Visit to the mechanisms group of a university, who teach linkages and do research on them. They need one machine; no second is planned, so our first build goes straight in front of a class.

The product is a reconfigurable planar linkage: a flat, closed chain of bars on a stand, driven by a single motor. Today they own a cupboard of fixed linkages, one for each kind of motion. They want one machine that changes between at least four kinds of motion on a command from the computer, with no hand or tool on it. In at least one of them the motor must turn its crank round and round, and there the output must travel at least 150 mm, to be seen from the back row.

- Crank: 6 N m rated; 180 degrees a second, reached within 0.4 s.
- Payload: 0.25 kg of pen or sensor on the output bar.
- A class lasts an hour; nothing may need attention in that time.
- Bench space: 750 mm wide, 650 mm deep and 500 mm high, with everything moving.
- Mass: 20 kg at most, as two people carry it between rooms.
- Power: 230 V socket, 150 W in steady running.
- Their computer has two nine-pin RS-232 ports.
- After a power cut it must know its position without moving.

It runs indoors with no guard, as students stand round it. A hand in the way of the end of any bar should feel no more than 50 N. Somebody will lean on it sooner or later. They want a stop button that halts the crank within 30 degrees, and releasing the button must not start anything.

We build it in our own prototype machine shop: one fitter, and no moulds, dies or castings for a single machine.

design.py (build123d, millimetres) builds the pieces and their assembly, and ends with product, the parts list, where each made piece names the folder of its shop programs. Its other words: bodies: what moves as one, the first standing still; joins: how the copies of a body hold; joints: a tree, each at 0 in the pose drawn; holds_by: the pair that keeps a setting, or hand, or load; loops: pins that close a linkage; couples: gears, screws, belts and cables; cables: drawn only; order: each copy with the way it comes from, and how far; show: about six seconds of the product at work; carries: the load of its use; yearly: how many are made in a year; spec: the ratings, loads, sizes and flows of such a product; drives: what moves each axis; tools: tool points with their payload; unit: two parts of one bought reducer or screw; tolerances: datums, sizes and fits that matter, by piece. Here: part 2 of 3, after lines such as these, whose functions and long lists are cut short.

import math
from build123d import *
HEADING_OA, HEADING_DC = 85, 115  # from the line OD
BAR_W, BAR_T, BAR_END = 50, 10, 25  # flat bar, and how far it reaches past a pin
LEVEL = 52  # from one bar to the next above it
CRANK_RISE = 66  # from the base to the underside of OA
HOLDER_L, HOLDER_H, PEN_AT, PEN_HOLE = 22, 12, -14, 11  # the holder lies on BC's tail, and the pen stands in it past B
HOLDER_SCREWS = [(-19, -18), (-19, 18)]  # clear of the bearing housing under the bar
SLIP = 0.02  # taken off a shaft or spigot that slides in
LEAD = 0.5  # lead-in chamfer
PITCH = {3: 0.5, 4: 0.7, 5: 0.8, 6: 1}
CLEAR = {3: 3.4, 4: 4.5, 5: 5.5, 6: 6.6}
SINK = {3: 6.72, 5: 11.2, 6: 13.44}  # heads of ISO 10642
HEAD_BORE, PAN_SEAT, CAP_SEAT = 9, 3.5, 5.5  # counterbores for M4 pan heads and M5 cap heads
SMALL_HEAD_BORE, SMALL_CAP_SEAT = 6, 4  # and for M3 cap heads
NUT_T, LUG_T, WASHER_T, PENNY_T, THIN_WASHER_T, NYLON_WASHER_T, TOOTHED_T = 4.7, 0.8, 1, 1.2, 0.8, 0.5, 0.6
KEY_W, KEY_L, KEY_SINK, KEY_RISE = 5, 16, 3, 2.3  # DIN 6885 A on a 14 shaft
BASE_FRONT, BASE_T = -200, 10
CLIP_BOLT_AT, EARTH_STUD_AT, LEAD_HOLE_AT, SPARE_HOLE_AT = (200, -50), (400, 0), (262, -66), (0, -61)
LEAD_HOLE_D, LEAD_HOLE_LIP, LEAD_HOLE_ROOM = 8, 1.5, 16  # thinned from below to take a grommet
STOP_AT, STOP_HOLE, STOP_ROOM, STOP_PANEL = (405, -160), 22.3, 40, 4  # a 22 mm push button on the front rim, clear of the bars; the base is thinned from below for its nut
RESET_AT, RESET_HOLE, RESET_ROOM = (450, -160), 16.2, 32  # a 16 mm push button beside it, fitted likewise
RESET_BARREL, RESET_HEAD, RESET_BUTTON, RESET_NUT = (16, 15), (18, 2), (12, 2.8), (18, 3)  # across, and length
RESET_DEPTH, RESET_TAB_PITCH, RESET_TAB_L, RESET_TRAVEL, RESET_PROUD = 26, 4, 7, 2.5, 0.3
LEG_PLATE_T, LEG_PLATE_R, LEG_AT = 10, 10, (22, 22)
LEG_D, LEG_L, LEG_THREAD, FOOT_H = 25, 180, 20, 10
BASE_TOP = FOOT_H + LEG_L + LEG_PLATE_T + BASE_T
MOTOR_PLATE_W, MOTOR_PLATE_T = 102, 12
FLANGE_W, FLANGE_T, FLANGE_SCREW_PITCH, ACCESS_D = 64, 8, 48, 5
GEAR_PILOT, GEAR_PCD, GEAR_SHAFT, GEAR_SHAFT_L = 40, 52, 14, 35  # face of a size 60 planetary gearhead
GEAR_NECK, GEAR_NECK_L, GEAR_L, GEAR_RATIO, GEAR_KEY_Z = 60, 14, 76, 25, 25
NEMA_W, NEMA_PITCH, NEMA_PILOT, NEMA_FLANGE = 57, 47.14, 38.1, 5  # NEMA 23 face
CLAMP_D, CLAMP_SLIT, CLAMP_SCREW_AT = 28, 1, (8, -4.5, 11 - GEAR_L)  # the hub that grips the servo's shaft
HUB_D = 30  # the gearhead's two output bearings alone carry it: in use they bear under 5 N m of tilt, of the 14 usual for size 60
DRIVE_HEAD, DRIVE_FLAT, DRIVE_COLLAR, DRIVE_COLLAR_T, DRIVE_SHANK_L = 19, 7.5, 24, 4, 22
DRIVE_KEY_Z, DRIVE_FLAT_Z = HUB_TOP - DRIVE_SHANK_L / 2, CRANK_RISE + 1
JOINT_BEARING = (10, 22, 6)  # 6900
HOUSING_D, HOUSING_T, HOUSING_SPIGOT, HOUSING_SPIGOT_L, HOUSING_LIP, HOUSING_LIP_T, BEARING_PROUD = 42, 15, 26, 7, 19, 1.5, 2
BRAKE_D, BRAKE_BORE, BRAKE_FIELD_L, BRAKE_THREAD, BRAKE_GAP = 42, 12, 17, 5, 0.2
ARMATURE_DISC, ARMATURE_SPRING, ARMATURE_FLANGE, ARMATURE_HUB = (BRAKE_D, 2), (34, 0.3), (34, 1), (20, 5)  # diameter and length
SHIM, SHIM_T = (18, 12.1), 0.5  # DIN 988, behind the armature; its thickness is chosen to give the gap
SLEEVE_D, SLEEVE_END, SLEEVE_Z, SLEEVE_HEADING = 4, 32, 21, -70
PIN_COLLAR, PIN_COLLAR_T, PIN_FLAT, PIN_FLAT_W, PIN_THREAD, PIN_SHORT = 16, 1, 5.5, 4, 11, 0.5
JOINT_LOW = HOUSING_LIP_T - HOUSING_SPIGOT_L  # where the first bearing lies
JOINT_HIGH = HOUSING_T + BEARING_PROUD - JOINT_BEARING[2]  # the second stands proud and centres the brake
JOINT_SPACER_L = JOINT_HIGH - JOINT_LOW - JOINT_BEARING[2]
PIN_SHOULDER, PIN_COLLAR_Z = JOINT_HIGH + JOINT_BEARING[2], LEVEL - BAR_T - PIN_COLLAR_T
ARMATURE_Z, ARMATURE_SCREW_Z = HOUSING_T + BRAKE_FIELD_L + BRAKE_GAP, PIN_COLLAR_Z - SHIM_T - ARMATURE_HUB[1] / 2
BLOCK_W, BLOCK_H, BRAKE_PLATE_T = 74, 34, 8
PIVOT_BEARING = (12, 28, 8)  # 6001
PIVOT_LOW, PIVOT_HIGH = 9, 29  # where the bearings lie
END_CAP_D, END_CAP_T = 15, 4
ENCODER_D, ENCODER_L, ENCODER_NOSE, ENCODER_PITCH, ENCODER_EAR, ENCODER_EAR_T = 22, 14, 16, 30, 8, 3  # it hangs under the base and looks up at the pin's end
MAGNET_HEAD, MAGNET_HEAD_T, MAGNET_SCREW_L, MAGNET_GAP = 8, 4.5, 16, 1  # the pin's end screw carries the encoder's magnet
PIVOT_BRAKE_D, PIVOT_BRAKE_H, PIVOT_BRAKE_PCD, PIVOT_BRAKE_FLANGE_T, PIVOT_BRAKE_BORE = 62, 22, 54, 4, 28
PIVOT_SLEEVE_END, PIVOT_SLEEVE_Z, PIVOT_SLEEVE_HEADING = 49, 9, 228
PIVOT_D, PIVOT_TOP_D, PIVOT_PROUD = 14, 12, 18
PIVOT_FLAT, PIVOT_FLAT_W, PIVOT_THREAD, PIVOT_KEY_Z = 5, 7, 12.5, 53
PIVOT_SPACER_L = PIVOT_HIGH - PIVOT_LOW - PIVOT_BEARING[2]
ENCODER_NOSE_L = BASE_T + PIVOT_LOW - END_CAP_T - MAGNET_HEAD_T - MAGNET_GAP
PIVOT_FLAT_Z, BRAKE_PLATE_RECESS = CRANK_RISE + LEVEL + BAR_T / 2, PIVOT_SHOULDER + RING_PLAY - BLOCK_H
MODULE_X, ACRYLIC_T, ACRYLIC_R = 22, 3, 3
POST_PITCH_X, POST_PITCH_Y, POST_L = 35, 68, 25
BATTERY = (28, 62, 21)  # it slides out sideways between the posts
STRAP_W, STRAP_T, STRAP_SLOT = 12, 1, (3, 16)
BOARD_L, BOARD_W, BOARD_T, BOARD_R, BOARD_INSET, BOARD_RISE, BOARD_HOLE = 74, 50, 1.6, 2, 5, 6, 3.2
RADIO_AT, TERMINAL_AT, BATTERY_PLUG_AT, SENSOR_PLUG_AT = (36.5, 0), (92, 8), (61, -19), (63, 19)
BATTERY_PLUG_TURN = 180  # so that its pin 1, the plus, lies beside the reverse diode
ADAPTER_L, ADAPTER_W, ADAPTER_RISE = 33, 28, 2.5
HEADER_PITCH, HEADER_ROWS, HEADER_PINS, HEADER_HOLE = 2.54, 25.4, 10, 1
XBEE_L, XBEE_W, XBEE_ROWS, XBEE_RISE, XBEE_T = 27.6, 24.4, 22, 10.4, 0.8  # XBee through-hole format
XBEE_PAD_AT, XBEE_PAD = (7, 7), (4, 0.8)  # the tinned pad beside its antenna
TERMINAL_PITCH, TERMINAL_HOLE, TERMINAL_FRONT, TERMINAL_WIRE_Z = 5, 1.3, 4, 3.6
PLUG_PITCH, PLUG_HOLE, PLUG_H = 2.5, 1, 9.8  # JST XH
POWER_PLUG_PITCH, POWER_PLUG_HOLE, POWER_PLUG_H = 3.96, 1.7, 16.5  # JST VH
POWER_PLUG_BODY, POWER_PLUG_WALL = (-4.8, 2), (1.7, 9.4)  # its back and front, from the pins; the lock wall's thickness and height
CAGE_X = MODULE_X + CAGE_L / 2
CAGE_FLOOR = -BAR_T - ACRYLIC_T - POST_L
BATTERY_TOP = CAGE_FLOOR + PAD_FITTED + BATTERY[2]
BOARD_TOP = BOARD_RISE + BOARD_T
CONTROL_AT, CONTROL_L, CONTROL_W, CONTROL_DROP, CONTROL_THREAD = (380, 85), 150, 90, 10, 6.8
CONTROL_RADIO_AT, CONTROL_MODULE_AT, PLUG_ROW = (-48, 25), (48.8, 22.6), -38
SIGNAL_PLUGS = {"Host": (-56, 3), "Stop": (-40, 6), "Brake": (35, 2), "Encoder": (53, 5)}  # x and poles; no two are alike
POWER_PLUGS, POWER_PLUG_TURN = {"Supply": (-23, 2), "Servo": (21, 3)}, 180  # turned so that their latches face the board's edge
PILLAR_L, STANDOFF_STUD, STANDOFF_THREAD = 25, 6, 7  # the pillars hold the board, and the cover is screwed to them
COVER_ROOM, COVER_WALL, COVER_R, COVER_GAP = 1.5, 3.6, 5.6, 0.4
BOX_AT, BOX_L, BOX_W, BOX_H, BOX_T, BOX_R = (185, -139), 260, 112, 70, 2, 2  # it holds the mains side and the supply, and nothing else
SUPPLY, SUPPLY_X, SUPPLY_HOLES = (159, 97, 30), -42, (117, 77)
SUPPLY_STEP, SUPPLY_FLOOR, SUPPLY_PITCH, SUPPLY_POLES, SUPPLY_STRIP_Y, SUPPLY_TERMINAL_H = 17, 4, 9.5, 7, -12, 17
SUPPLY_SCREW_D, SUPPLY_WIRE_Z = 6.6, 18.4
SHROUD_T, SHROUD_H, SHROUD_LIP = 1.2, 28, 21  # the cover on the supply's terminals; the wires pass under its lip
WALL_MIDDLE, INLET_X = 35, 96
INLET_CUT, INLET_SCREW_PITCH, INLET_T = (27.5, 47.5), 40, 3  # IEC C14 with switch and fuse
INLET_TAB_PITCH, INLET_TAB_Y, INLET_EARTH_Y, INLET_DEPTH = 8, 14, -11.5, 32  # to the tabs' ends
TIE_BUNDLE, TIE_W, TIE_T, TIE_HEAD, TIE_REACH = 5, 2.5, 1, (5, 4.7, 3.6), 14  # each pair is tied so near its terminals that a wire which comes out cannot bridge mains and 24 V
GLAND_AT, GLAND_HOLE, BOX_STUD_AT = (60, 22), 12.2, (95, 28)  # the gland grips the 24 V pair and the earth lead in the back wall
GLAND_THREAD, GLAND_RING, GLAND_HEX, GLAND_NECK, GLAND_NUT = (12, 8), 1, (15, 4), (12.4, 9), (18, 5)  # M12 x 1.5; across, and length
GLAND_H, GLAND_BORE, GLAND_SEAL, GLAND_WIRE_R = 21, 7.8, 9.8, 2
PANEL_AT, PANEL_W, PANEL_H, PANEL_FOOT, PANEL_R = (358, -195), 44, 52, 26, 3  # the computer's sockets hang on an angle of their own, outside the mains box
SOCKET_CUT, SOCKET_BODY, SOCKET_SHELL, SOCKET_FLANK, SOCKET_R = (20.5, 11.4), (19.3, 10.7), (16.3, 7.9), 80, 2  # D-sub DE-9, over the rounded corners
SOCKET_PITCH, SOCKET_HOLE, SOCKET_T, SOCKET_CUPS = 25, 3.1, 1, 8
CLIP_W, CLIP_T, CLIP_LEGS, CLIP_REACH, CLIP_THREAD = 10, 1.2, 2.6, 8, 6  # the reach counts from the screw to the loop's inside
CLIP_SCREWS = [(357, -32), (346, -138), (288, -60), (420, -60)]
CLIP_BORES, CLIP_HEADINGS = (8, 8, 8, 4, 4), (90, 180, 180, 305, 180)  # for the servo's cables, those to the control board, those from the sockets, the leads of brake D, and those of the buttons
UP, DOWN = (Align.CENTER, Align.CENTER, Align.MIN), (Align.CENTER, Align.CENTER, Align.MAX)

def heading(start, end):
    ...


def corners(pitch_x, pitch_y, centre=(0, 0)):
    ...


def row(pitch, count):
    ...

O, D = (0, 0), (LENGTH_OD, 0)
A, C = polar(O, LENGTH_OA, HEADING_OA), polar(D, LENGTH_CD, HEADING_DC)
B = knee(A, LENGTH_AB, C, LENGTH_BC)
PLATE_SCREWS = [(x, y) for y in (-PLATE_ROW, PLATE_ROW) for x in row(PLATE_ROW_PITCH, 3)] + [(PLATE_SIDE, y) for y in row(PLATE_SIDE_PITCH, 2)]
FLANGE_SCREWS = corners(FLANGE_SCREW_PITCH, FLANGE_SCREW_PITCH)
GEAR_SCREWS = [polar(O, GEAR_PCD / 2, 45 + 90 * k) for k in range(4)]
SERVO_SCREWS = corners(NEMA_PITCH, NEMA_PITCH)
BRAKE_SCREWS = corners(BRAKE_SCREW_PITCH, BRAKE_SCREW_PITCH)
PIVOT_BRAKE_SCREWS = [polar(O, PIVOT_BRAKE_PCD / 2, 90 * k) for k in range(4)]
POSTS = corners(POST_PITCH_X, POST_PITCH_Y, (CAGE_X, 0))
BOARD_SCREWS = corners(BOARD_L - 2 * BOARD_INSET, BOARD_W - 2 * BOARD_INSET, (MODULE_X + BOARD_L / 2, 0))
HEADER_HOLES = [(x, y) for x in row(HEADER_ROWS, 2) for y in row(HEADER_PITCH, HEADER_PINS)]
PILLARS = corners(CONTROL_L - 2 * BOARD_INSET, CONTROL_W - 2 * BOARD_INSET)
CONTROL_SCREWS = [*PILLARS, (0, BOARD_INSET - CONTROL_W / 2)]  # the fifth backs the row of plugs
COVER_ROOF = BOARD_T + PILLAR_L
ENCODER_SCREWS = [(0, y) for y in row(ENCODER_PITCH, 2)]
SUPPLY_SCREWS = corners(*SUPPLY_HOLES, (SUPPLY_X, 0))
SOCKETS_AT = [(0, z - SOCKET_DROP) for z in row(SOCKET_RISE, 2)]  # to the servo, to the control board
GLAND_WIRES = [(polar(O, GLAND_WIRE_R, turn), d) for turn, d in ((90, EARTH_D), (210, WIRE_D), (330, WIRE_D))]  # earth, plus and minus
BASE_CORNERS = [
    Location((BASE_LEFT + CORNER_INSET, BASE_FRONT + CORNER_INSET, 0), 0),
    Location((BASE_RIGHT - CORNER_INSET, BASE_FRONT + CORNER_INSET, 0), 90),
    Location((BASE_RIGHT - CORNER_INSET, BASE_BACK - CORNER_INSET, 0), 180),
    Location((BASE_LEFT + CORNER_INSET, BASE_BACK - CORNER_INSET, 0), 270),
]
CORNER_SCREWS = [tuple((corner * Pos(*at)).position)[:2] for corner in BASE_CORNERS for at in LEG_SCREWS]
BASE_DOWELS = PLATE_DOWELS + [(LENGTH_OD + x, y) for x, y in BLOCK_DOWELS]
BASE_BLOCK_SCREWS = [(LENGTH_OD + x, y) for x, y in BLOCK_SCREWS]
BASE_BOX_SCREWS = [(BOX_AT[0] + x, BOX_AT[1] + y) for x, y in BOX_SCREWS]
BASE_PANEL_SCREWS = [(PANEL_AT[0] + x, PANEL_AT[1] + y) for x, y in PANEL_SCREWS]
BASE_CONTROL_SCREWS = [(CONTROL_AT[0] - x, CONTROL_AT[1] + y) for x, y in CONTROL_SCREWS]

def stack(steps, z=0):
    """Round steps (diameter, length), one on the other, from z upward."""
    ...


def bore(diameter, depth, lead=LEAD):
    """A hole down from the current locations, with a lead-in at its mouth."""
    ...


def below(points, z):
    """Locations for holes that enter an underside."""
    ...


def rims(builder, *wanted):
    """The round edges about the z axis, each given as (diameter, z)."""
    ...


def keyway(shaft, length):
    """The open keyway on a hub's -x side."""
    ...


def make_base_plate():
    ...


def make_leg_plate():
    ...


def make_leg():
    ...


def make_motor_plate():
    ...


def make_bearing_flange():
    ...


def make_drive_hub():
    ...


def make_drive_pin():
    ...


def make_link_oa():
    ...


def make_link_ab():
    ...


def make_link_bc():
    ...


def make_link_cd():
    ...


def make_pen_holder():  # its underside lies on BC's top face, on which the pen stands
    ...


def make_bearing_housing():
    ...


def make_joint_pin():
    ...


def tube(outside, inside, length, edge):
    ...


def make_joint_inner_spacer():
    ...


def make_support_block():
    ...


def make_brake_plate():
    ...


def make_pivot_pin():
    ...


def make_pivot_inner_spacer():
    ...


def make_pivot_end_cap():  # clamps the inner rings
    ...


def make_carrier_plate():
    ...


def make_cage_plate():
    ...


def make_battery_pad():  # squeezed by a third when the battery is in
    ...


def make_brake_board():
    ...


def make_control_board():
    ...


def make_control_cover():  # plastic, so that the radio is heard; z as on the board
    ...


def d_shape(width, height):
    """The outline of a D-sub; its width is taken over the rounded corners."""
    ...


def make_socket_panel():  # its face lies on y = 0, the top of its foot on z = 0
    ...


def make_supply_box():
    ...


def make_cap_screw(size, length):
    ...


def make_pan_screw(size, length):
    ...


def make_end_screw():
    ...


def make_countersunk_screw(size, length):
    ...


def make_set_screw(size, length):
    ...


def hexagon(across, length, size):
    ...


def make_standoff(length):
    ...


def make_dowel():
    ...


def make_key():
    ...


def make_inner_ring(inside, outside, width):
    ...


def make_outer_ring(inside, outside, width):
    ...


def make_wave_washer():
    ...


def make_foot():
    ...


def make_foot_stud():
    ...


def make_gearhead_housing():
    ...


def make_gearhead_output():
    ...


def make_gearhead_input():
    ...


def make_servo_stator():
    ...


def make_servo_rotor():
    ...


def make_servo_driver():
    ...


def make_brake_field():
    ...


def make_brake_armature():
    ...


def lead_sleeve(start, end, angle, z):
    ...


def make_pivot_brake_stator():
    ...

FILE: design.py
def make_pivot_brake_rotor():
    with BuildPart() as rotor:
        stack([(40, 3.8), (24, 10)], PIVOT_BRAKE_FLANGE_T + 0.1)
        Hole(PIVOT_D / 2)
        chamfer(rims(rotor, (PIVOT_D, PIVOT_BRAKE_FLANGE_T + 0.1)), LEAD)
        keyway(PIVOT_D, PIVOT_BRAKE_H)
    return rotor.part


# ---- Bought: the encoder at D, with its mounting face on z = 0
def make_encoder():
    with BuildPart() as encoder:
        stack([(ENCODER_D, ENCODER_L), (ENCODER_NOSE - 2 * SLIP, ENCODER_NOSE_L)], -ENCODER_L)
        chamfer(encoder.edges().group_by(Axis.Z)[0] + encoder.edges().group_by(Axis.Z)[-1], LEAD)
        with BuildSketch():
            SlotCenterToCenter(ENCODER_PITCH, ENCODER_EAR, rotation=90)
            with Locations(*ENCODER_SCREWS):
                Circle(CLEAR[3] / 2, mode=Mode.SUBTRACT)
        extrude(amount=-ENCODER_EAR_T)
    return encoder.part


def make_magnet_screw():
    with BuildPart() as screw:
        with BuildSketch():
            RegularPolygon(MAGNET_HEAD / 2, 6, major_radius=False)
        extrude(amount=MAGNET_HEAD_T)
        stack([(5, MAGNET_SCREW_L)], -MAGNET_SCREW_L)
        chamfer(rims(screw, (5, -MAGNET_SCREW_L)), LEAD)
    return screw.part


# ---- Bought: parts on the boards, each standing on z = 0
def make_radio_adapter():
    with BuildPart() as adapter:
        with BuildSketch(Plane.XY.offset(ADAPTER_RISE)):
            RectangleRounded(ADAPTER_W, ADAPTER_L, 1)
        extrude(amount=BOARD_T)
    return adapter.part


def make_radio_headers():
    with BuildPart() as headers:
        with GridLocations(HEADER_ROWS, 0, 2, 1):
            Box(HEADER_PITCH, HEADER_PINS * HEADER_PITCH, ADAPTER_RISE, align=UP)
        with Locations(*HEADER_HOLES):
            Box(0.64, 0.64, 3, align=DOWN)
        with Locations((0, 0, ADAPTER_RISE + BOARD_T)), GridLocations(XBEE_ROWS, 0, 2, 1):
            Box(2, 20, XBEE_RISE - ADAPTER_RISE - BOARD_T, align=UP)
    return headers.part


def make_radio():
    with BuildPart() as radio:
        with BuildSketch(Plane.XY.offset(XBEE_RISE)) as outline:
            with Locations((0, 2.5)):
                Rectangle(XBEE_W, XBEE_L)
            chamfer(outline.vertices().group_by(Axis.Y)[-1], 6)
        extrude(amount=XBEE_T)
        with Locations((0, 0, XBEE_RISE)):
            Box(16, 18, 2.5, align=DOWN)  # shield
        with Locations((4, 11, XBEE_RISE + XBEE_T)):
            Box(6.5, 2.2, 1, align=UP)  # chip antenna
    return radio.part


def make_radio_pad():
    with BuildPart() as pad:
        with Locations(XBEE_PAD_AT):
            stack([XBEE_PAD], XBEE_RISE + XBEE_T)
        fillet(pad.edges().group_by(Axis.Z)[-1], 0.7)
    return pad.part


def make_terminal_housing():
    with BuildPart() as housing:  # the wires enter from -y
        with BuildSketch(Plane.YZ):
            Polygon((-TERMINAL_FRONT, 0), (-TERMINAL_FRONT, 6.4), (-2.6, 10), (3.2, 10), (3.6, 6.4), (3.6, 0), align=None)
        extrude(amount=TERMINAL_PITCH, both=True)
        with GridLocations(TERMINAL_PITCH, 0, 2, 1):
            with Locations((0, -TERMINAL_FRONT, 1.2)):
                Box(3.4, 6.4, 5.2, align=(Align.CENTER, Align.MIN, Align.MIN), mode=Mode.SUBTRACT)
            with Locations((0, 0, 10)):
                bore(3.4, 4, 0)
                bore(1.1, 10, 0)
    return housing.part


def make_terminal_clamp():
    with BuildPart() as clamp:  # one pole: pin, cage and screw
        stack([(1, 5), (3.2, 8)], -3.8)
        with Locations((0, 0, 1.2)):
            Box(3.4, 4.8, 5.2, align=UP)
        with Locations((0, 0, TERMINAL_WIRE_Z)):
            Box(2.4, 6, 3.2, mode=Mode.SUBTRACT)
        with Locations((0, 0, 9.2)):
            Box(4, 0.6, 1.6, mode=Mode.SUBTRACT)
    return clamp.part


def make_plug(poles):
    with BuildPart() as plug:  # header with its plug in
        Box(poles * PLUG_PITCH + 2.4, 5.75, 7, align=UP)
        Box(poles * PLUG_PITCH + 0.7, 4.1, PLUG_H, align=UP)
        with GridLocations(PLUG_PITCH, 0, poles, 1):
            Box(0.64, 0.64, 3.4, align=DOWN)
    return plug.part


def make_power_plug(poles):
    wall = (poles - 1) * POWER_PLUG_PITCH + 1.5
    with BuildPart() as plug:  # header with its plug in; pin 1 lies toward -x, the lock wall toward +y
        with Locations((0, POWER_PLUG_BODY[0])):
            Box(poles * POWER_PLUG_PITCH, POWER_PLUG_BODY[1] - POWER_PLUG_BODY[0], POWER_PLUG_H, align=(Align.CENTER, Align.MIN, Align.MIN))
        with Locations((0, POWER_PLUG_BODY[1])):
            Box(wall, *POWER_PLUG_WALL, align=(Align.CENTER, Align.MIN, Align.MIN))
        with BuildSketch(Plane.YZ), Locations((POWER_PLUG_BODY[1], POWER_PLUG_WALL[1])):  # the lever that hooks over the wall; a thumb presses its upper end
            Polygon((0, 0), (1.7, 0), (1.7, -3), (3, -3), (3.7, 6.6), (2.4, 6.6), (2, 2), (0, 2), align=None)
        extrude(amount=wall / 2, both=True)
        with GridLocations(POWER_PLUG_PITCH, 0, poles, 1):
            Box(1.14, 1.14, 3.7, align=DOWN)
    return plug.part


def make_battery():
    with BuildPart() as battery:
        Box(*BATTERY, align=DOWN)
        fillet(battery.edges(), 3)
    return battery.part


def make_battery_strap():  # round the battery and through the cage's floor
    girth = BATTERY_TOP - CAGE_FLOOR + ACRYLIC_T
    with BuildPart() as strap:
        with BuildSketch(Plane.XZ) as loop:
            with Locations((0, -girth / 2)):
                Rectangle(BATTERY[0] + 2 * STRAP_T, girth + 2 * STRAP_T)
                Rectangle(BATTERY[0], girth, mode=Mode.SUBTRACT)
            fillet(loop.vertices().group_by(Axis.Y)[0], STRAP_T)
            fillet(loop.vertices().group_by(Axis.Y)[-2], 3)
            fillet(loop.vertices().group_by(Axis.Y)[-1], 3 + STRAP_T)
        extrude(amount=STRAP_W / 2, both=True)
    return strap.part


# ---- Bought: supply and panel parts, with the panel's outside on z = 0
SUPPLY_TERMINALS = [(SUPPLY[0] / 2 - SUPPLY_STEP / 2, SUPPLY_STRIP_Y + y) for y in row(SUPPLY_PITCH, SUPPLY_POLES)]


def make_supply():
    with BuildPart() as supply:
        with Locations((-SUPPLY_STEP / 2, 0)):
            Box(SUPPLY[0] - SUPPLY_STEP, *SUPPLY[1:], align=UP)
            with Locations((0, 0, SUPPLY[2])), GridLocations(8, 0, 15, 1):
                Box(3, SUPPLY[1] - 20, 2, mode=Mode.SUBTRACT)  # vents
        Box(*SUPPLY[:2], SUPPLY_FLOOR, align=UP)
        with Locations(*SUPPLY_TERMINALS):
            Box(SUPPLY_STEP, SUPPLY_PITCH, SUPPLY_TERMINAL_H, align=UP)
            Cylinder(SUPPLY_SCREW_D / 2, SUPPLY_TERMINAL_H + 2.5, align=UP)
        with below(corners(*SUPPLY_HOLES), 0):
            bore(3, 3, 0)
    return supply.part


def make_terminal_cover():
    strip = SUPPLY_POLES * SUPPLY_PITCH
    with BuildPart() as cover:  # a roof, two cheeks that grip the strip's ends, and a lip
        with Locations((SUPPLY[0] / 2 - SUPPLY_STEP, SUPPLY_STRIP_Y, SUPPLY_FLOOR)):
            Box(SUPPLY_STEP + SHROUD_T, strip + 2 * SHROUD_T, SHROUD_H - SUPPLY_FLOOR, align=(Align.MIN, Align.CENTER, Align.MIN))
            for length, top in ((SUPPLY_STEP, SHROUD_H - SHROUD_T), (SUPPLY_STEP + SHROUD_T, SHROUD_LIP)):
                Box(length, strip, top - SUPPLY_FLOOR, align=(Align.MIN, Align.CENTER, Align.MIN), mode=Mode.SUBTRACT)
    return cover.part


def make_inlet():
    with BuildPart() as inlet:
        with BuildSketch():
            RectangleRounded(31, 51.5, 2)
            SlotCenterToCenter(INLET_SCREW_PITCH, 10)
        extrude(amount=INLET_T)
        with BuildSketch():
            RectangleRounded(INLET_CUT[0] - 0.4, INLET_CUT[1] - 0.4, 2.3)
        extrude(amount=-24)
        with BuildSketch(Plane.XY.offset(INLET_T)):
            with Locations((0, -13.5)):
                Polygon((-12.3, -8.3), (12.3, -8.3), (12.3, 3.3), (7.3, 8.3), (-7.3, 8.3), (-12.3, 3.3), align=None)
        extrude(amount=-16.5, mode=Mode.SUBTRACT)
        with Locations((-7, -15.5, -14), (7, -15.5, -14), (0, -11.5, -14)):
            Box(2, 4, 15.5, align=UP)  # pins
        with Locations((0, INLET_EARTH_Y, -INLET_DEPTH), *[(x, INLET_TAB_Y, -INLET_DEPTH) for x in row(INLET_TAB_PITCH, 2)]):
            Box(0.8, 4.8, 8, align=UP)  # tabs: earth, and line and neutral behind fuse and switch
        with Locations((0, 0, INLET_T)):
            Box(24, 7, 1, mode=Mode.SUBTRACT)  # fuse drawer
            with Locations((0, 14)):
                Box(19.2, 13, 18, mode=Mode.SUBTRACT)
            with GridLocations(INLET_SCREW_PITCH, 0, 2, 1):
                bore(CLEAR[3], INLET_T, (SINK[3] - CLEAR[3]) / 2)
    return inlet.part


def make_inlet_rocker():
    with BuildPart() as rocker:
        with BuildSketch(Plane.XZ.offset(-14)):
            Polygon((-8.8, 5.2), (0, 3.8), (8.8, 5.2), (8.2, -1), (-8.2, -1), align=None)
        extrude(amount=6.4, both=True)
    return rocker.part


def make_stop_body():
    with BuildPart() as body:
        stack([(22, 13), (29.5, 11)], -13)
        fillet(body.edges().group_by(Axis.Z)[-1], 1.2)
        with Locations((0, 0, 11)):
            bore(18.3, 6, 0)
    return body.part


def make_stop_head():
    with BuildPart() as head:
        stack([(18, 10), (40, 19)], 10)
        fillet(head.edges().group_by(Axis.Z)[-1], 9.5)
    return head.part


STOP_TERMINALS = [(x, y, -39) for x in row(12, 2) for y in row(38, 2)]  # the two ends of each contact block


def make_stop_contacts():
    with BuildPart() as contacts:
        with Locations((0, 0, -13)):
            Box(29.5, 29.5, 6, align=DOWN)
            with GridLocations(12, 0, 2, 1):
                Box(10, 38, 34, align=DOWN)
        with Locations(*STOP_TERMINALS):
            Box(5, 4, 4, mode=Mode.SUBTRACT)  # where the wires enter
        with Locations((0, 0, -47)), GridLocations(12, 28, 2, 2):
            Cylinder(3.25, 4, mode=Mode.SUBTRACT)  # clamping screws
    return contacts.part


def make_reset_body():
    with BuildPart() as body:
        stack([(RESET_BARREL[0] - 2, RESET_DEPTH - RESET_BARREL[1]), RESET_BARREL, RESET_HEAD], -RESET_DEPTH)
        chamfer(body.edges().group_by(Axis.Z)[-1], 0.8)
        with Locations((0, 0, RESET_HEAD[1])):
            bore(RESET_BUTTON[0] + 0.2, RESET_BUTTON[1] - RESET_PROUD + RESET_TRAVEL, 0)
        with Locations((0, 0, -RESET_DEPTH)), GridLocations(RESET_TAB_PITCH, 0, 3, 1):
            Box(0.5, 2.8, RESET_TAB_L, align=DOWN)  # tabs: common, normally open, and one left free
    return body.part


def make_reset_button():
    with BuildPart() as button:
        stack([RESET_BUTTON], RESET_HEAD[1] + RESET_PROUD - RESET_BUTTON[1])
        fillet(button.edges().group_by(Axis.Z)[-1], 0.25)
    return button.part


def make_socket():
    shell, body = d_shape(*SOCKET_SHELL), d_shape(*SOCKET_BODY)
    with BuildPart() as socket:  # DE-9, female
        with BuildSketch():
            RectangleRounded(30.8, 12.5, 1)
            with GridLocations(SOCKET_PITCH, 0, 2, 1):
                Circle(SOCKET_HOLE / 2, mode=Mode.SUBTRACT)
        extrude(amount=SOCKET_T)
        extrude(shell, amount=7)
        extrude(body, amount=-4.5)
        with Locations(*[(x, y) for y, count in ((1.42, 5), (-1.42, 4)) for x in row(2.77, count)]):
            Cylinder(0.65, SOCKET_CUPS, align=DOWN)
            with Locations((0, 0, 7)):
                bore(1.1, 5, 0)
    return socket.part


def make_socket_post():
    head = hexagon(4.8, 5, 2.85)
    with BuildPart() as post:  # the plug's own screws go into it
        add(head)
        stack([(3, 9)], -8)
    return post.part


def make_grommet(hole, panel, inside, outside, flange):
    with BuildPart() as grommet:
        stack([(outside, flange), (hole, panel), (outside, flange)], -panel - flange)
        Hole(inside / 2)
        fillet(grommet.edges().group_by(Axis.Z)[0] + grommet.edges().group_by(Axis.Z)[-1], 0.4 * flange)
    return grommet.part


def make_gland_body():
    grip = hexagon(*GLAND_HEX, GLAND_BORE)
    with BuildPart() as body:
        stack([GLAND_THREAD, (GLAND_THREAD[0], GLAND_HEX[1]), GLAND_NECK], GLAND_RING - GLAND_THREAD[1])
        chamfer(body.edges().group_by(Axis.Z)[0], LEAD)
        with Locations((0, 0, GLAND_RING)):
            add(grip)
        Hole(GLAND_BORE / 2)
        with Locations((0, 0, GLAND_RING + GLAND_HEX[1] + GLAND_NECK[1])):
            bore(GLAND_SEAL, GLAND_NECK[1], 0)
    return body.part


def make_gland_seal():
    with BuildPart() as seal:
        stack([(GLAND_SEAL, GLAND_H - 3 - GLAND_RING - GLAND_HEX[1])], GLAND_RING + GLAND_HEX[1])
        for at, diameter in GLAND_WIRES:
            with Locations(at):
                Hole(diameter / 2)
    return seal.part


def make_gland_dome():
    low = GLAND_RING + GLAND_HEX[1] + 1
    grip = hexagon(GLAND_HEX[0], GLAND_NECK[1] - 1, GLAND_NECK[0])
    with BuildPart() as dome:
        stack([(GLAND_HEX[0] - 0.6, GLAND_H - low)], low)
        fillet(dome.edges().group_by(Axis.Z)[-1], 3)
        with Locations((0, 0, low)):
            add(grip)
        Hole(GLAND_BORE / 2)
        with below([O], low):
            bore(GLAND_NECK[0], GLAND_NECK[1] - 1, 0)
            bore(GLAND_SEAL, GLAND_H - 3 - low, 0)
    return dome.part


def make_cable_tie():
    with BuildPart() as tie:  # the wires run along z
        with BuildSketch():
            Circle(TIE_BUNDLE / 2 + TIE_T)
            Circle(TIE_BUNDLE / 2, mode=Mode.SUBTRACT)
        extrude(amount=TIE_W / 2, both=True)
        with Locations((0, (TIE_BUNDLE + TIE_T) / 2)):
            Box(TIE_HEAD[0], TIE_HEAD[2], TIE_HEAD[1], align=(Align.CENTER, Align.MIN, Align.CENTER))
    return tie.part


def make_ring_terminal():
    with BuildPart() as terminal:  # the wire leaves along +x
        with BuildSketch():
            Circle(4.75)
            Rectangle(9, 3.4, align=(Align.MIN, Align.CENTER))
            Circle(2.65, mode=Mode.SUBTRACT)
        extrude(amount=0.8)
        with BuildSketch(Plane.YZ.offset(7.3)):
            with Locations((0, 2.45)):
                Circle(2.45)
        extrude(amount=10.5)
    return terminal.part


def make_toothed_washer():
    with BuildPart() as washer:
        with BuildSketch():
            Circle(5)
            Circle(2.65, mode=Mode.SUBTRACT)
            with PolarLocations(5, 11):
                Rectangle(2.4, 0.6, rotation=20, mode=Mode.SUBTRACT)
        extrude(amount=TOOTHED_T)
    return washer.part


def make_cable_clip(diameter):
    loop, bend, screw = (diameter + CLIP_T) / 2, 1 + CLIP_T / 2, CLIP_REACH + diameter / 2
    middle, upper, end = loop + CLIP_T / 2, CLIP_LEGS - CLIP_T / 2, screw + CLIP_W / 2
    fall = math.degrees(math.asin((middle - upper - bend) / (loop + bend)))
    knee_x = (loop + bend) * math.cos(math.radians(fall))
    with BuildPart() as clip:  # the cable runs along y, the screw lies at +x
        with BuildLine(Plane.XZ) as band:
            Line((end, CLIP_T / 2), (0, CLIP_T / 2))
            CenterArc((0, middle), loop, -90, -270 - fall)
            CenterArc((knee_x, upper + bend), bend, 180 - fall, 90 + fall)
            Line((knee_x, upper), (end, upper))
        with BuildSketch(Plane((end, 0, CLIP_T / 2), x_dir=(0, 1, 0), z_dir=(-1, 0, 0))):
            Rectangle(CLIP_W, CLIP_T)
        sweep(path=band.line)
        with Locations((screw, 0)):
            Hole(4.4 / 2)
        fillet(clip.edges().filter_by(Axis.Z).group_by(Axis.X)[-1], 0.4 * CLIP_W)
    return clip.part


# ---- Where things stand
FLIP = Rot(180, 0, 0)
TO_TAIL = Rot(0, -90, 0)  # turns z toward -x
GROUND = Pos(0, 0, BASE_TOP)
UNDER = Pos(0, 0, BASE_TOP - BASE_T)
CRANK = GROUND * Rot(0, 0, HEADING_OA)
SERVO = GROUND * Pos(0, 0, -GEAR_L)
SUPPORT = GROUND * Pos(*D)
PIVOT = SUPPORT * Rot(0, 0, HEADING_DC)
ON_SUPPORT = Pos(0, 0, BLOCK_H + BRAKE_PLATE_T)
LOW = BASE_TOP + CRANK_RISE + BAR_T
BAR_OA = Location((*A, LOW), heading(A, O))
BAR_AB = Location((*A, LOW + LEVEL), heading(A, B))
BAR_BC = Location((*B, LOW + 2 * LEVEL), heading(B, C))
BAR_CD = Location((*C, LOW + LEVEL), heading(C, D))
MODULES = [BAR_OA, BAR_BC, BAR_CD]
JOINTS = [BAR_OA, BAR_BC * Pos(0, 0, -BAR_T) * FLIP, BAR_CD]  # A, B and C; B hangs under its bar
LEGS = [UNDER * corner for corner in BASE_CORNERS]
CONTROL = UNDER * Location((*CONTROL_AT, -CONTROL_DROP), (0, 180, 0))
RADIOS = [m * Pos(*RADIO_AT, BOARD_TOP) for m in MODULES] + [CONTROL * Pos(*CONTROL_RADIO_AT, BOARD_T)]
TERMINALS = [m * Location((*TERMINAL_AT, BOARD_TOP), 90) for m in MODULES]
PLUGS = {name: CONTROL * Location((x, PLUG_ROW, BOARD_T), POWER_PLUG_TURN if name in POWER_PLUGS else 0) for name, (x, _) in (SIGNAL_PLUGS | POWER_PLUGS).items()}
ENCODER = UNDER * Pos(*D)
STOP, RESET = GROUND * Location(STOP_AT, 90), GROUND * Pos(*RESET_AT)
BOX = UNDER * Pos(*BOX_AT, -BOX_H)
INLET = BOX * Location((INLET_X, -BOX_W / 2, WALL_MIDDLE), (90, 0, 0))
GLAND = BOX * Location((GLAND_AT[0], BOX_W / 2, GLAND_AT[1]), (-90, 0, 0))
POLES = [BOX * Location((SUPPLY_X + x + SUPPLY_SCREW_D / 2, y, BOX_T + SUPPLY_WIRE_Z), (90, 90, 0)) for x, y in SUPPLY_TERMINALS]  # line, neutral, earth, twice minus, twice plus
TIES = [INLET * Pos(0, INLET_TAB_Y, -INLET_DEPTH - TIE_REACH), *[POLES[k] * Pos(SUPPLY_PITCH / 2, 0, TIE_REACH) for k in (0, 4)]]  # mains at both ends, and 24 V
PANEL = UNDER * Pos(*PANEL_AT)
SOCKETS = [PANEL * Location((x, 0, z), (90, 0, 0)) for x, z in SOCKETS_AT]
BOX_STUD = BOX * Pos(*BOX_STUD_AT, BOX_T)
BASE_STUD = UNDER * Pos(*EARTH_STUD_AT) * FLIP
CLIPS = [UNDER * Location(at, turn) * FLIP * Pos(-CLIP_REACH - d / 2) for at, turn, d in zip([CLIP_BOLT_AT, *CLIP_SCREWS], CLIP_HEADINGS, CLIP_BORES)]
CLIP_WASHERS = [at * Pos(CLIP_REACH + d / 2, 0, CLIP_LEGS) for at, d in zip(CLIPS, CLIP_BORES)]
LUGS = [  # the earth from the inlet lies under a nut of its own; over it, those to the supply and to the base
    *[BOX_STUD * Location((0, 0, TOOTHED_T + z), turn) for z, turn in ((0, 275), (LUG_T + NUT_T, 225), (2 * LUG_T + NUT_T, 175))],
    BASE_STUD * Location((0, 0, TOOTHED_T), 90),
]
TOOTHED = [BOX_STUD, LUGS[2] * Pos(0, 0, LUG_T), BASE_STUD]
NUTS = [LUGS[0] * Pos(0, 0, LUG_T), TOOTHED[1] * Pos(0, 0, TOOTHED_T), LUGS[3] * Pos(0, 0, LUG_T)]

if __name__ == "__main__":
    leg_plate, leg, foot, foot_stud, dowel, key = make_leg_plate(), make_leg(), make_foot(), make_foot_stud(), make_dowel(), make_key()
    housing, joint_pin, inner_spacer, shim = make_bearing_housing(), make_joint_pin(), make_joint_inner_spacer(), tube(*SHIM, SHIM_T, 0)
    joint_inner, joint_outer = make_inner_ring(*JOINT_BEARING), make_outer_ring(*JOINT_BEARING)
    pivot_inner, pivot_outer = make_inner_ring(*PIVOT_BEARING), make_outer_ring(*PIVOT_BEARING)
    field, armature, sleeve = make_brake_field(), make_brake_armature(), lead_sleeve(BRAKE_D / 2, SLEEVE_END, SLEEVE_HEADING, SLEEVE_Z)
    carrier, cage, board = make_carrier_plate(), make_cage_plate(), make_brake_board()
    pad, battery, strap = make_battery_pad(), make_battery(), make_battery_strap()
    adapter, headers, radio, radio_pad = make_radio_adapter(), make_radio_headers(), make_radio(), make_radio_pad()
    terminal, clamp, battery_plug, sensor_plug = make_terminal_housing(), make_terminal_clamp(), make_plug(2), make_plug(3)
    post, standoff, pillar = hexagon(5.5, POST_L, 3), make_standoff(CONTROL_DROP), make_standoff(PILLAR_L)
    tie, lug, lead_clip = make_cable_tie(), make_ring_terminal(), make_cable_clip(CLIP_BORES[-1])
    socket, socket_post, clip, wave_washer = make_socket(), make_socket_post(), make_cable_clip(CLIP_BORES[0]), make_wave_washer()
    short_spacer, tall_spacer, cage_spacer = [tube(6, 3.2, length, 0.2) for length in (BOARD_RISE - ACRYLIC_T, BOARD_RISE, BAR_T)]
    nylon_washer, clip_washer, end_screw = tube(7, 3.2, NYLON_WASHER_T, 0), tube(9, 4.3, THIN_WASHER_T, 0), make_end_screw()
    toothed_washer, nut_m3, nut_m5 = make_toothed_washer(), hexagon(5.5, 2.4, 3), hexagon(8, NUT_T, 5)
    pan_m3 = {length: make_pan_screw(3, length) for length in (4, 8, 10, 16, 25)}
    pan_m4 = {length: make_pan_screw(4, length) for length in (8, 10, 16, 20)}
    pan_m5 = {length: make_pan_screw(5, length) for length in (16, 20)}
    cap_m3, cap_m5_short, cap_m5 = make_cap_screw(3, 25), make_cap_screw(5, 16), make_cap_screw(5, 20)
    sunk_m3, sunk_m5, sunk_m6 = make_countersunk_screw(3, 10), make_countersunk_screw(5, 20), make_countersunk_screw(6, 25)
    grub_m3, grub_m4 = make_set_screw(3, 4), make_set_screw(4, 6)

    assembly = Compound(children=[
        GROUND * make_base_plate(),  # Base plate-1
        *[at * leg_plate for at in LEGS],  # Leg plate
        *[at * Pos(*LEG_AT, -LEG_PLATE_T - LEG_L) * leg for at in LEGS],  # Leg
        *[at * Pos(*LEG_AT) * sunk_m6 for at in LEGS],  # Leg screw
        *[at * Pos(*LEG_AT, -LEG_PLATE_T - LEG_L) * foot for at in LEGS],  # Rubber foot
        *[at * Pos(*LEG_AT, -LEG_PLATE_T - LEG_L) * foot_stud for at in LEGS],  # Foot stud
        *[GROUND * Pos(*at) * sunk_m5 for at in CORNER_SCREWS],  # Corner screw
        *[UNDER * Pos(*at) * dowel for at in BASE_DOWELS],  # Dowel

        GROUND * Pos(0, 0, MOTOR_PLATE_T) * make_motor_plate(),  # Motor plate-1
        *[GROUND * Pos(*at, MOTOR_PLATE_T - PAN_SEAT) * pan_m4[16] for at in PLATE_SCREWS],  # Plate screw
        GROUND * make_gearhead_housing(),  # Gearhead housing-1
        CRANK * make_gearhead_output(),  # Gearhead output-1
        GROUND * make_gearhead_input(),  # Gearhead input-1
        GROUND * Location(CLAMP_SCREW_AT, (90, 0, 0)) * make_cap_screw(4, 12),  # Hub clamp screw-1
        *[GROUND * Pos(*at, MOTOR_PLATE_T - CAP_SEAT) * cap_m5_short for at in GEAR_SCREWS],  # Gearhead screw
        SERVO * make_servo_stator(),  # Servo stator-1
        SERVO * make_servo_rotor(),  # Servo rotor-1
        SERVO * make_servo_driver(),  # Servo encoder and driver-1
        *[SERVO * Pos(*at, -NEMA_FLANGE) * FLIP * cap_m5_short for at in SERVO_SCREWS],  # Servo screw
        GROUND * Pos(0, 0, MOTOR_PLATE_T + FLANGE_T) * make_bearing_flange(),  # Bearing flange-1
        *[GROUND * Pos(*at, MOTOR_PLATE_T + FLANGE_T - PAN_SEAT) * pan_m4[16] for at in FLANGE_SCREWS],  # Flange screw
        CRANK * make_drive_hub(),  # Drive hub-1
        CRANK * make_drive_pin(),  # Drive pin-1
        *[CRANK * Pos(KEY_SINK - GEAR_SHAFT / 2, 0, z) * TO_TAIL * key for z in (GEAR_KEY_Z, DRIVE_KEY_Z)],  # Key

        *[CRANK * Pos(-HUB_D / 2, 0, z) * TO_TAIL * grub_m4 for z in (GEAR_KEY_Z, DRIVE_KEY_Z)],  # Hub set screw, thread lock
        CRANK * Pos(-DRIVE_FLAT - 20, 0, CRANK_RISE + BAR_T / 2) * TO_TAIL * cap_m5,  # Crank screw, thread lock-1

        SUPPORT * Pos(0, 0, BLOCK_H) * make_support_block(),  # Support block-1
        *[UNDER * Pos(*at) * FLIP * cap_m5 for at in BASE_BLOCK_SCREWS],  # Block screw
        *[SUPPORT * Pos(0, 0, z) * pivot_outer for z in (PIVOT_LOW, PIVOT_HIGH)],  # Pivot bearing outer
        *[SUPPORT * Pos(0, 0, z) * pivot_inner for z in (PIVOT_LOW, PIVOT_HIGH)],  # Pivot bearing inner
        SUPPORT * Pos(0, 0, PIVOT_HIGH - PIVOT_SPACER_L) * make_pivot_inner_spacer(),  # Pivot inner spacer-1
        PIVOT * make_pivot_pin(),  # Pivot pin-1
        SUPPORT * Pos(0, 0, PIVOT_LOW - END_CAP_T) * make_pivot_end_cap(),  # Pivot end cap-1
        SUPPORT * Pos(0, 0, PIVOT_LOW - END_CAP_T) * FLIP * make_magnet_screw(),  # Magnet screw, thread lock-1
        ENCODER * make_encoder(),  # Rocker encoder-1
        *[ENCODER * Pos(*at, -ENCODER_EAR_T) * FLIP * pan_m3[8] for at in ENCODER_SCREWS],  # Encoder screw
        PIVOT * Pos(KEY_SINK - PIVOT_D / 2, 0, PIVOT_KEY_Z) * TO_TAIL * key,  # Key-3
        SUPPORT * Pos(0, 0, BLOCK_H) * make_brake_plate(),  # Brake plate-1
        SUPPORT * ON_SUPPORT * make_pivot_brake_stator(),  # Pivot brake stator-1
        PIVOT * ON_SUPPORT * make_pivot_brake_rotor(),  # Pivot brake rotor-1
        SUPPORT * ON_SUPPORT * lead_sleeve(PIVOT_BRAKE_D / 2, PIVOT_SLEEVE_END, PIVOT_SLEEVE_HEADING, PIVOT_SLEEVE_Z),  # Pivot brake sleeve-1
        *[SUPPORT * ON_SUPPORT * Pos(*at, PIVOT_BRAKE_FLANGE_T) * pan_m4[20] for at in PIVOT_BRAKE_SCREWS],  # Pivot brake screw
        PIVOT * Pos(-PIVOT_FLAT - 20, 0, PIVOT_FLAT_Z) * TO_TAIL * make_set_screw(5, 20),  # Rocker set screw, thread lock-1

        BAR_OA * make_link_oa(),  # Link OA-1
        BAR_AB * make_link_ab(),  # Link AB-1
        BAR_BC * make_link_bc(),  # Link BC-1
        BAR_CD * make_link_cd(),  # Link CD-1
        BAR_BC * make_pen_holder(),  # Pen holder-1
        *[BAR_BC * Pos(*at, HOLDER_H) * pan_m4[20] for at in HOLDER_SCREWS],  # Holder screw
        *[j * housing for j in JOINTS],  # Bearing housing
        *[j * Pos(0, 0, z) * joint_outer for j in JOINTS for z in (JOINT_LOW, JOINT_HIGH)],  # Joint bearing outer
        *[j * Pos(0, 0, z) * joint_inner for j in JOINTS for z in (JOINT_LOW, JOINT_HIGH)],  # Joint bearing inner
        *[j * Pos(0, 0, JOINT_HIGH - JOINT_SPACER_L) * inner_spacer for j in JOINTS],  # Joint inner spacer
        *[j * Pos(0, 0, PIN_SHOULDER) * wave_washer for j in JOINTS],  # Wave washer
        *[j * joint_pin for j in JOINTS],  # Joint pin
        *[j * Pos(0, 0, JOINT_LOW) * FLIP * end_screw for j in JOINTS],  # Pin end screw, thread lock
        *[j * field for j in JOINTS],  # Brake field
        *[j * sleeve for j in JOINTS],  # Brake sleeve
        *[j * armature for j in JOINTS],  # Brake armature
        *[j * Pos(0, 0, PIN_COLLAR_Z - SHIM_T) * shim for j in JOINTS],  # Armature shim
        *[j * Location((0, PIN_FLAT + 4, ARMATURE_SCREW_Z), (-90, 0, 0)) * grub_m3 for j in JOINTS],  # Armature set screw, thread lock
        *[j * Pos(*at, SMALL_CAP_SEAT - BAR_T) * FLIP * cap_m3 for j in JOINTS for at in BRAKE_SCREWS],  # Brake screw

        *[m * carrier for m in MODULES],  # Carrier plate
        *[m * Pos(0, 0, z - ACRYLIC_T) * cage for m in MODULES for z in (-BAR_T, CAGE_FLOOR)],  # Cage plate
        *[m * Pos(*at, -BAR_T) * cage_spacer for m in MODULES for at in POSTS],  # Cage spacer
        *[m * Location((*at, CAGE_FLOOR), 90) * post for m in MODULES for at in POSTS],  # Cage post
        *[m * Pos(*at, z) * nylon_washer for m in MODULES for z in (ACRYLIC_T, CAGE_FLOOR - ACRYLIC_T - NYLON_WASHER_T) for at in POSTS],  # Cage washer
        *[m * Pos(*at, ACRYLIC_T + NYLON_WASHER_T) * pan_m3[25] for m in MODULES for at in POSTS],  # Cage screw
        *[m * Pos(*at, CAGE_FLOOR - ACRYLIC_T - NYLON_WASHER_T) * FLIP * pan_m3[10] for m in MODULES for at in POSTS],  # Cage floor screw
        *[m * Pos(CAGE_X, 0, CAGE_FLOOR) * pad for m in MODULES],  # Battery pad
        *[m * Pos(CAGE_X, 0, BATTERY_TOP) * battery for m in MODULES],  # Battery
        *[m * Pos(CAGE_X, 0, BATTERY_TOP) * strap for m in MODULES],  # Battery strap
        *[m * Pos(*at, ACRYLIC_T) * short_spacer for m in MODULES for at in BOARD_SCREWS[:2]],  # Short spacer
        *[m * Pos(*at) * tall_spacer for m in MODULES for at in BOARD_SCREWS[2:]],  # Tall spacer
        *[m * Pos(0, 0, BOARD_RISE) * board for m in MODULES],  # Brake board
        *[m * Pos(*at, BOARD_TOP) * pan_m3[16] for m in MODULES for at in BOARD_SCREWS],  # Board screw
        *[m * Location((*BATTERY_PLUG_AT, BOARD_TOP), BATTERY_PLUG_TURN) * battery_plug for m in MODULES],  # Battery plug
        *[m * Pos(*SENSOR_PLUG_AT, BOARD_TOP) * sensor_plug for m in MODULES],  # Thermistor plug
        *[at * adapter for at in RADIOS],  # Radio adapter
        *[at * headers for at in RADIOS],  # Radio headers
        *[at * radio for at in RADIOS],  # Radio
        *[at * radio_pad for at in RADIOS],  # Radio pad
        *[at * terminal for at in TERMINALS],  # Terminal block
        *[at * Pos(x, 0) * clamp for at in TERMINALS for x in row(TERMINAL_PITCH, 2)],  # Terminal clamp

        CONTROL * make_control_board(),  # Control board-1
        *[UNDER * Pos(*at) * FLIP * standoff for at in BASE_CONTROL_SCREWS],  # Board standoff
        *[CONTROL * Pos(*at, BOARD_T) * pillar for at in PILLARS],  # Cover pillar
        CONTROL * Pos(*CONTROL_SCREWS[-1], BOARD_T) * pan_m3[8],  # Control board screw-1
        PLUGS["Host"] * make_plug(SIGNAL_PLUGS["Host"][1]),  # Host plug-1
        PLUGS["Stop"] * make_plug(SIGNAL_PLUGS["Stop"][1]),  # Stop plug-1
        PLUGS["Brake"] * make_plug(SIGNAL_PLUGS["Brake"][1]),  # Brake plug-1
        PLUGS["Encoder"] * make_plug(SIGNAL_PLUGS["Encoder"][1]),  # Encoder plug-1
        PLUGS["Supply"] * make_power_plug(POWER_PLUGS["Supply"][1]),  # Supply plug-1
        PLUGS["Servo"] * make_power_plug(POWER_PLUGS["Servo"][1]),  # Servo plug-1
        CONTROL * make_control_cover(),  # Control cover-1
        *[CONTROL * Pos(*at, COVER_ROOF + COVER_WALL) * pan_m3[8] for at in PILLARS],  # Cover screw
        BOX * make_supply_box(),  # Supply box-1
        *[UNDER * Pos(*at, -BOX_T) * FLIP * pan_m4[10] for at in BASE_BOX_SCREWS],  # Box screw
        BOX * Pos(SUPPLY_X, 0, BOX_T) * make_supply(),  # Power supply-1
        BOX * Pos(SUPPLY_X, 0, BOX_T) * make_terminal_cover(),  # Terminal cover-1
        *[BOX * Pos(*at) * FLIP * pan_m3[4] for at in SUPPLY_SCREWS],  # Supply screw
        INLET * make_inlet(),  # Mains inlet-1
        INLET * make_inlet_rocker(),  # Mains switch rocker-1
        *[INLET * Pos(x, 0, INLET_T) * sunk_m3 for x in row(INLET_SCREW_PITCH, 2)],  # Inlet screw
        *[INLET * Pos(x, 0, -BOX_T) * FLIP * nut_m3 for x in row(INLET_SCREW_PITCH, 2)],  # Inlet nut
        STOP * make_stop_body(),  # Stop button body-1
        STOP * make_stop_head(),  # Stop button head-1
        STOP * Pos(0, 0, -STOP_PANEL) * FLIP * tube(29, 22, 6, 0),  # Stop button nut-1
        STOP * make_stop_contacts(),  # Stop button contacts-1
        RESET * make_reset_body(),  # Reset button body-1
        RESET * make_reset_button(),  # Reset button head-1
        RESET * Pos(0, 0, -STOP_PANEL) * FLIP * hexagon(*RESET_NUT, RESET_BARREL[0]),  # Reset button nut-1
        PANEL * make_socket_panel(),  # Socket panel-1
        *[UNDER * Pos(*at, -BOX_T) * FLIP * pan_m4[10] for at in BASE_PANEL_SCREWS],  # Panel screw
        *[at * socket for at in SOCKETS],  # Computer socket
        *[at * Pos(x, 0, SOCKET_T) * socket_post for at in SOCKETS for x in row(SOCKET_PITCH, 2)],  # Socket post
        *[at * Pos(x, 0, -BOX_T) * FLIP * nut_m3 for at in SOCKETS for x in row(SOCKET_PITCH, 2)],  # Socket nut
        GLAND * make_gland_body(),  # Cable gland body-1
        GLAND * tube(GLAND_HEX[0], GLAND_THREAD[0], GLAND_RING, 0),  # Cable gland ring-1
        GLAND * make_gland_seal(),  # Cable gland seal-1
        GLAND * make_gland_dome(),  # Cable gland dome nut-1
        GLAND * Pos(0, 0, -BOX_T) * FLIP * hexagon(*GLAND_NUT, GLAND_THREAD[0]),  # Cable gland locknut-1
        *[at * tie for at in TIES],  # Cable tie
        GROUND * Pos(*LEAD_HOLE_AT) * make_grommet(LEAD_HOLE_D, LEAD_HOLE_LIP, 5, 12, 1.8),  # Lead grommet-1
        BOX * Pos(*BOX_STUD_AT) * FLIP * pan_m5[16],  # Box earth stud-1
        GROUND * Pos(*EARTH_STUD_AT, WASHER_T) * pan_m5[20],  # Base earth stud-1
        GROUND * Pos(*EARTH_STUD_AT) * tube(10, 5.3, WASHER_T, 0),  # Stud washer-1
        *[at * lug for at in LUGS],  # Earth ring terminal
        *[at * toothed_washer for at in TOOTHED],  # Toothed washer
        *[at * nut_m5 for at in NUTS],  # Nut
        *[at * clip for at in CLIPS[:3]],  # Cable clip
        *[at * lead_clip for at in CLIPS[3:]],  # Lead clip
        *[at * clip_washer for at in CLIP_WASHERS],  # Clip washer
        *[at * Pos(0, 0, THIN_WASHER_T) * pan_m4[8] for at in CLIP_WASHERS[1:]],  # Clip screw
        GROUND * Pos(*CLIP_BOLT_AT) * tube(20, 5.3, PENNY_T, 0),  # Penny washer-1
        GROUND * Pos(*CLIP_BOLT_AT, PENNY_T) * pan_m4[20],  # Clip bolt-1
        CLIP_WASHERS[0] * Pos(0, 0, THIN_WASHER_T) * hexagon(7, 3.2, 4),  # Clip nut-1
    ])


# ---- The product
def made(folder, material, finish):
    return {"folder": folder, "material": material, "finish": finish}


def bought(name, material, finish, grams, **more):
    return {"bought": name, "material": material, "finish": finish, "grams": grams, **more}


def thread(size, start, end, male=False, pitch=None):
    return {"male": male, "d": size, "pitch": pitch or PITCH[size], "from": list(start), "to": list(end)}


def copies(name, count, group=0):
    """The names of the group-th set of count copies."""
    return [f"{name}-{group * count + k + 1}" for k in range(count)]


def point(place, *at):
    return [round(v, 3) for v in (place * Pos(*at)).position]


def way(place, *direction):
    return [round(v, 5) for v in (place * Pos(*direction)).position - place.position]


def put(names, direction=None, travel=30):
    return {"put": [names] if isinstance(names, str) else names, **({"from": direction, "travel": travel} if direction else {})}


def cable(body, diameter, finish, points):
    """A lead through points; it leaves the first and enters the last straight."""
    spots = [Vector(*p) for p in points]
    legs = [(q - p) / (q - p).length ** 2 for p, q in zip(spots, spots[1:])]  # the shorter of two legs leads
    ways = [w.normalized() for w in (legs[0], legs[0], *[p + q for p, q in zip(legs[1:-2], legs[2:-1])], legs[-1], legs[-1])]
    return {"d": diameter, "finish": finish, "through": [[body, [round(v, 2) for v in p], [round(v, 3) for v in w]] for p, w in zip(spots, ways)]}


def pair(body, diameter, finishes, points, across, first=None, last=None):
    """Two leads side by side, apart in the direction across at the start; first and last are the pitches of their ends."""
    spots, across, sides = [Vector(*p) for p in points], Vector(*across).normalized(), []
    pitches = [first or diameter + 0.2] * 2 + [diameter + 0.2] * (len(spots) - 4) + [last or diameter + 0.2] * 2
    for (_, _, along), pitch in zip(cable(body, diameter, "", points)["through"], pitches):
        across = (across - Vector(*along) * across.dot(Vector(*along))).normalized()
        if pitch in (TERMINAL_PITCH, SUPPLY_PITCH):  # a terminal's poles lie level
            across = Vector(across.X, across.Y).normalized()
        sides.append(across * pitch / 2)
    return [cable(body, diameter, finish, [tuple(p + s * hand) for p, s in zip(spots, sides)]) for finish, hand in zip(finishes, (-1, 1))]


ALUMINIUM, STAINLESS = "aluminium 6061-T6", "stainless steel 303"
SERVO_NAME = "brushless servo motor NEMA 23, 24 V 75 W, 0.28 N m, 2500 rpm, with multi-turn absolute encoder and driver"
GEARHEAD_NAME = f"planetary gearbox size 60, {GEAR_RATIO}:1, 20 N m, for NEMA 23"
BRAKE_NAME = "electromagnetic power-on brake 2 N m, 12 V 8 W, bore 12"
PIVOT_BRAKE_NAME = "electromagnetic spring-applied brake 2 N m, 24 V 10 W, bore 14"
RADIO_NAME = "XBee 2.4 GHz radio module 3.3 V, on a breakout adapter"
TERMINAL_NAME = "2-way screw terminal for boards, pitch 5, 300 V 10 A"
FOOT_NAME = "rubber foot with stud 25 x 10, M6 x 18, 28 kg"
INLET_NAME = "mains inlet module IEC C14 with switch and 5 x 20 fuse (slow, 3.15 A), 250 V 10 A"
STOP_NAME = "latching emergency stop switch, mushroom 40, for a 22 hole, 2 NC 10 A"
RESET_NAME = "momentary push button switch, flush head 18, for a 16 hole, 1 changeover 3 A"
GLAND_NAME = "multi-hole cable gland M12 x 1.5, nylon, insert for 3 wires of 2 to 3 mm"
SUPPLY_NAME = "enclosed power supply 24 V 150 W, 6.5 A, 159 x 97 x 30, with terminal cover"
NYLON = "natural white nylon"

PIECES = {
    "Base plate": made("base_plate", ALUMINIUM, "#26262a paint"),
    "Leg plate": made("leg_plate", ALUMINIUM, "aluminium"),
    "Leg": made("leg", ALUMINIUM, "aluminium"),
    "Motor plate": made("motor_plate", ALUMINIUM, "aluminium"),
    "Bearing flange": made("bearing_flange", ALUMINIUM, "aluminium"),
    "Drive hub": made("drive_hub", ALUMINIUM, "aluminium"),
    "Drive pin": made("drive_pin", STAINLESS, "stainless steel"),
    "Link OA": made("link_oa", ALUMINIUM, "aluminium"),
    "Link AB": made("link_ab", ALUMINIUM, "aluminium"),
    "Link BC": made("link_bc", ALUMINIUM, "aluminium"),
    "Link CD": made("link_cd", ALUMINIUM, "aluminium"),
    "Pen holder": made("pen_holder", ALUMINIUM, "aluminium"),
    "Bearing housing": made("bearing_housing", ALUMINIUM, "aluminium"),
    "Joint pin": made("joint_pin", "alloy steel 42CrMo4", "blackened steel"),  # bar quenched and tempered as sold, 30 HRC: 200 N on B bend the journal to 190 MPa, and load a 6900 with 1.1 of its 1.27 kN
    "Joint inner spacer": made("joint_inner_spacer", STAINLESS, "stainless steel"),
    "Support block": made("support_block", ALUMINIUM, "#1a1a1e paint"),
    "Brake plate": made("brake_plate", ALUMINIUM, "aluminium"),
    "Pivot pin": made("pivot_pin", "alloy steel 42CrMo4", "blackened steel"),  # tempered like the joint pins: half of a 200 N lean on B bends its journal to 200 MPa
    "Pivot inner spacer": made("pivot_inner_spacer", STAINLESS, "stainless steel"),
    "Pivot end cap": made("pivot_end_cap", STAINLESS, "stainless steel"),
    "Carrier plate": made("carrier_plate", "acrylic", "clear"),
    "Cage plate": made("cage_plate", "acrylic", "clear"),
    "Battery pad": made("battery_pad", "foam", "black foam"),
    "Brake board": made("brake_board", "FR4", "green plastic"),
    "Control board": made("control_board", "FR4", "green plastic"),
    "Control cover": made("control_cover", "PETG", "black plastic"),
    "Supply box": made("supply_box", "aluminium 5052-H32", "aluminium"),
    "Socket panel": made("socket_panel", "aluminium 5052-H32", "aluminium"),

    "Servo stator": bought(SERVO_NAME, "steel", "black paint", 620),
    "Servo rotor": bought(SERVO_NAME, "steel", "steel", 210),
    "Servo encoder and driver": bought(SERVO_NAME, "aluminium", "black paint", 140),
    "Gearhead housing": bought(GEARHEAD_NAME, "aluminium", "aluminium", 620, threads=[
        *[thread(5, (*at, 0), (*at, -11)) for at in GEAR_SCREWS], *[thread(5, (*at, -GEAR_L), (*at, 12.5 - GEAR_L)) for at in SERVO_SCREWS]]),
    "Gearhead output": bought(GEARHEAD_NAME, "steel", "steel", 260),
    "Gearhead input": bought(GEARHEAD_NAME, "steel", "steel", 180, threads=[thread(4, *[(CLAMP_SCREW_AT[0], y, CLAMP_SCREW_AT[2]) for y in (CLAMP_SLIT / 2, 10)])]),
    "Brake field": bought(BRAKE_NAME, "steel", "zinc steel", 140, threads=[thread(3, (*at, HOUSING_T), (*at, HOUSING_T + BRAKE_THREAD)) for at in BRAKE_SCREWS]),
    "Brake sleeve": bought(BRAKE_NAME, "pvc", "black plastic", 0.3),
    "Brake armature": bought(BRAKE_NAME, "steel", "zinc steel", 36, threads=[thread(3, (0, ARMATURE_HUB[0] / 2, ARMATURE_SCREW_Z), (0, BRAKE_BORE / 2, ARMATURE_SCREW_Z))]),
    "Pivot brake stator": bought(PIVOT_BRAKE_NAME, "steel", "zinc steel", 330),
    "Pivot brake rotor": bought(PIVOT_BRAKE_NAME, "steel", "blackened steel", 45),
    "Pivot brake sleeve": bought(PIVOT_BRAKE_NAME, "pvc", "black plastic", 0.3),
    "Rocker encoder": bought("absolute magnetic encoder 12 bit, SSI, 5 V, housing 22, with cable", "aluminium", "aluminium", 18),
    "Magnet screw, thread lock": bought("encoder magnet in a hexagon screw M5 x 16, 8 across flats", "stainless steel", "stainless steel", 4.4, threads=[thread(5, (0, 0, 0), (0, 0, -MAGNET_SCREW_L), True)]),
    "Battery": bought("LiPo battery pack 3S, 11.1 V 0.85 Ah, with protection board and thermistor", "lithium polymer", "#4a55b4 plastic", 75),
    "Battery strap": bought("hook-and-loop battery strap 12 x 150", "nylon webbing", "black fabric", 1.2, flexible=True),
    "Radio": bought(RADIO_NAME, "FR4", "#1f4690 plastic", 3),
    "Radio pad": bought(RADIO_NAME, "tin", "tin", 0.06),
    "Radio adapter": bought(RADIO_NAME, "FR4", "#b3202c plastic", 3),
    "Radio headers": bought(RADIO_NAME, "brass, tinned", "black plastic", 2),
    "Terminal block": bought(TERMINAL_NAME, "pa66", "#2456b0 plastic", 0.5),
    "Terminal clamp": bought(TERMINAL_NAME, "brass, tinned", "tin", 0.6),
    "Battery plug": bought("JST XH header with keyed plug, 2 pins, 3 A", "pa66", "white plastic", 0.5),
    "Thermistor plug": bought("JST XH header with keyed plug, 3 pins, 3 A", "pa66", "white plastic", 0.6),
    **{f"{name} plug": bought(f"JST XH header with keyed plug, {poles} pins, 3 A", "pa66", "white plastic", round(0.3 + 0.1 * poles, 1)) for name, (_, poles) in SIGNAL_PLUGS.items()},
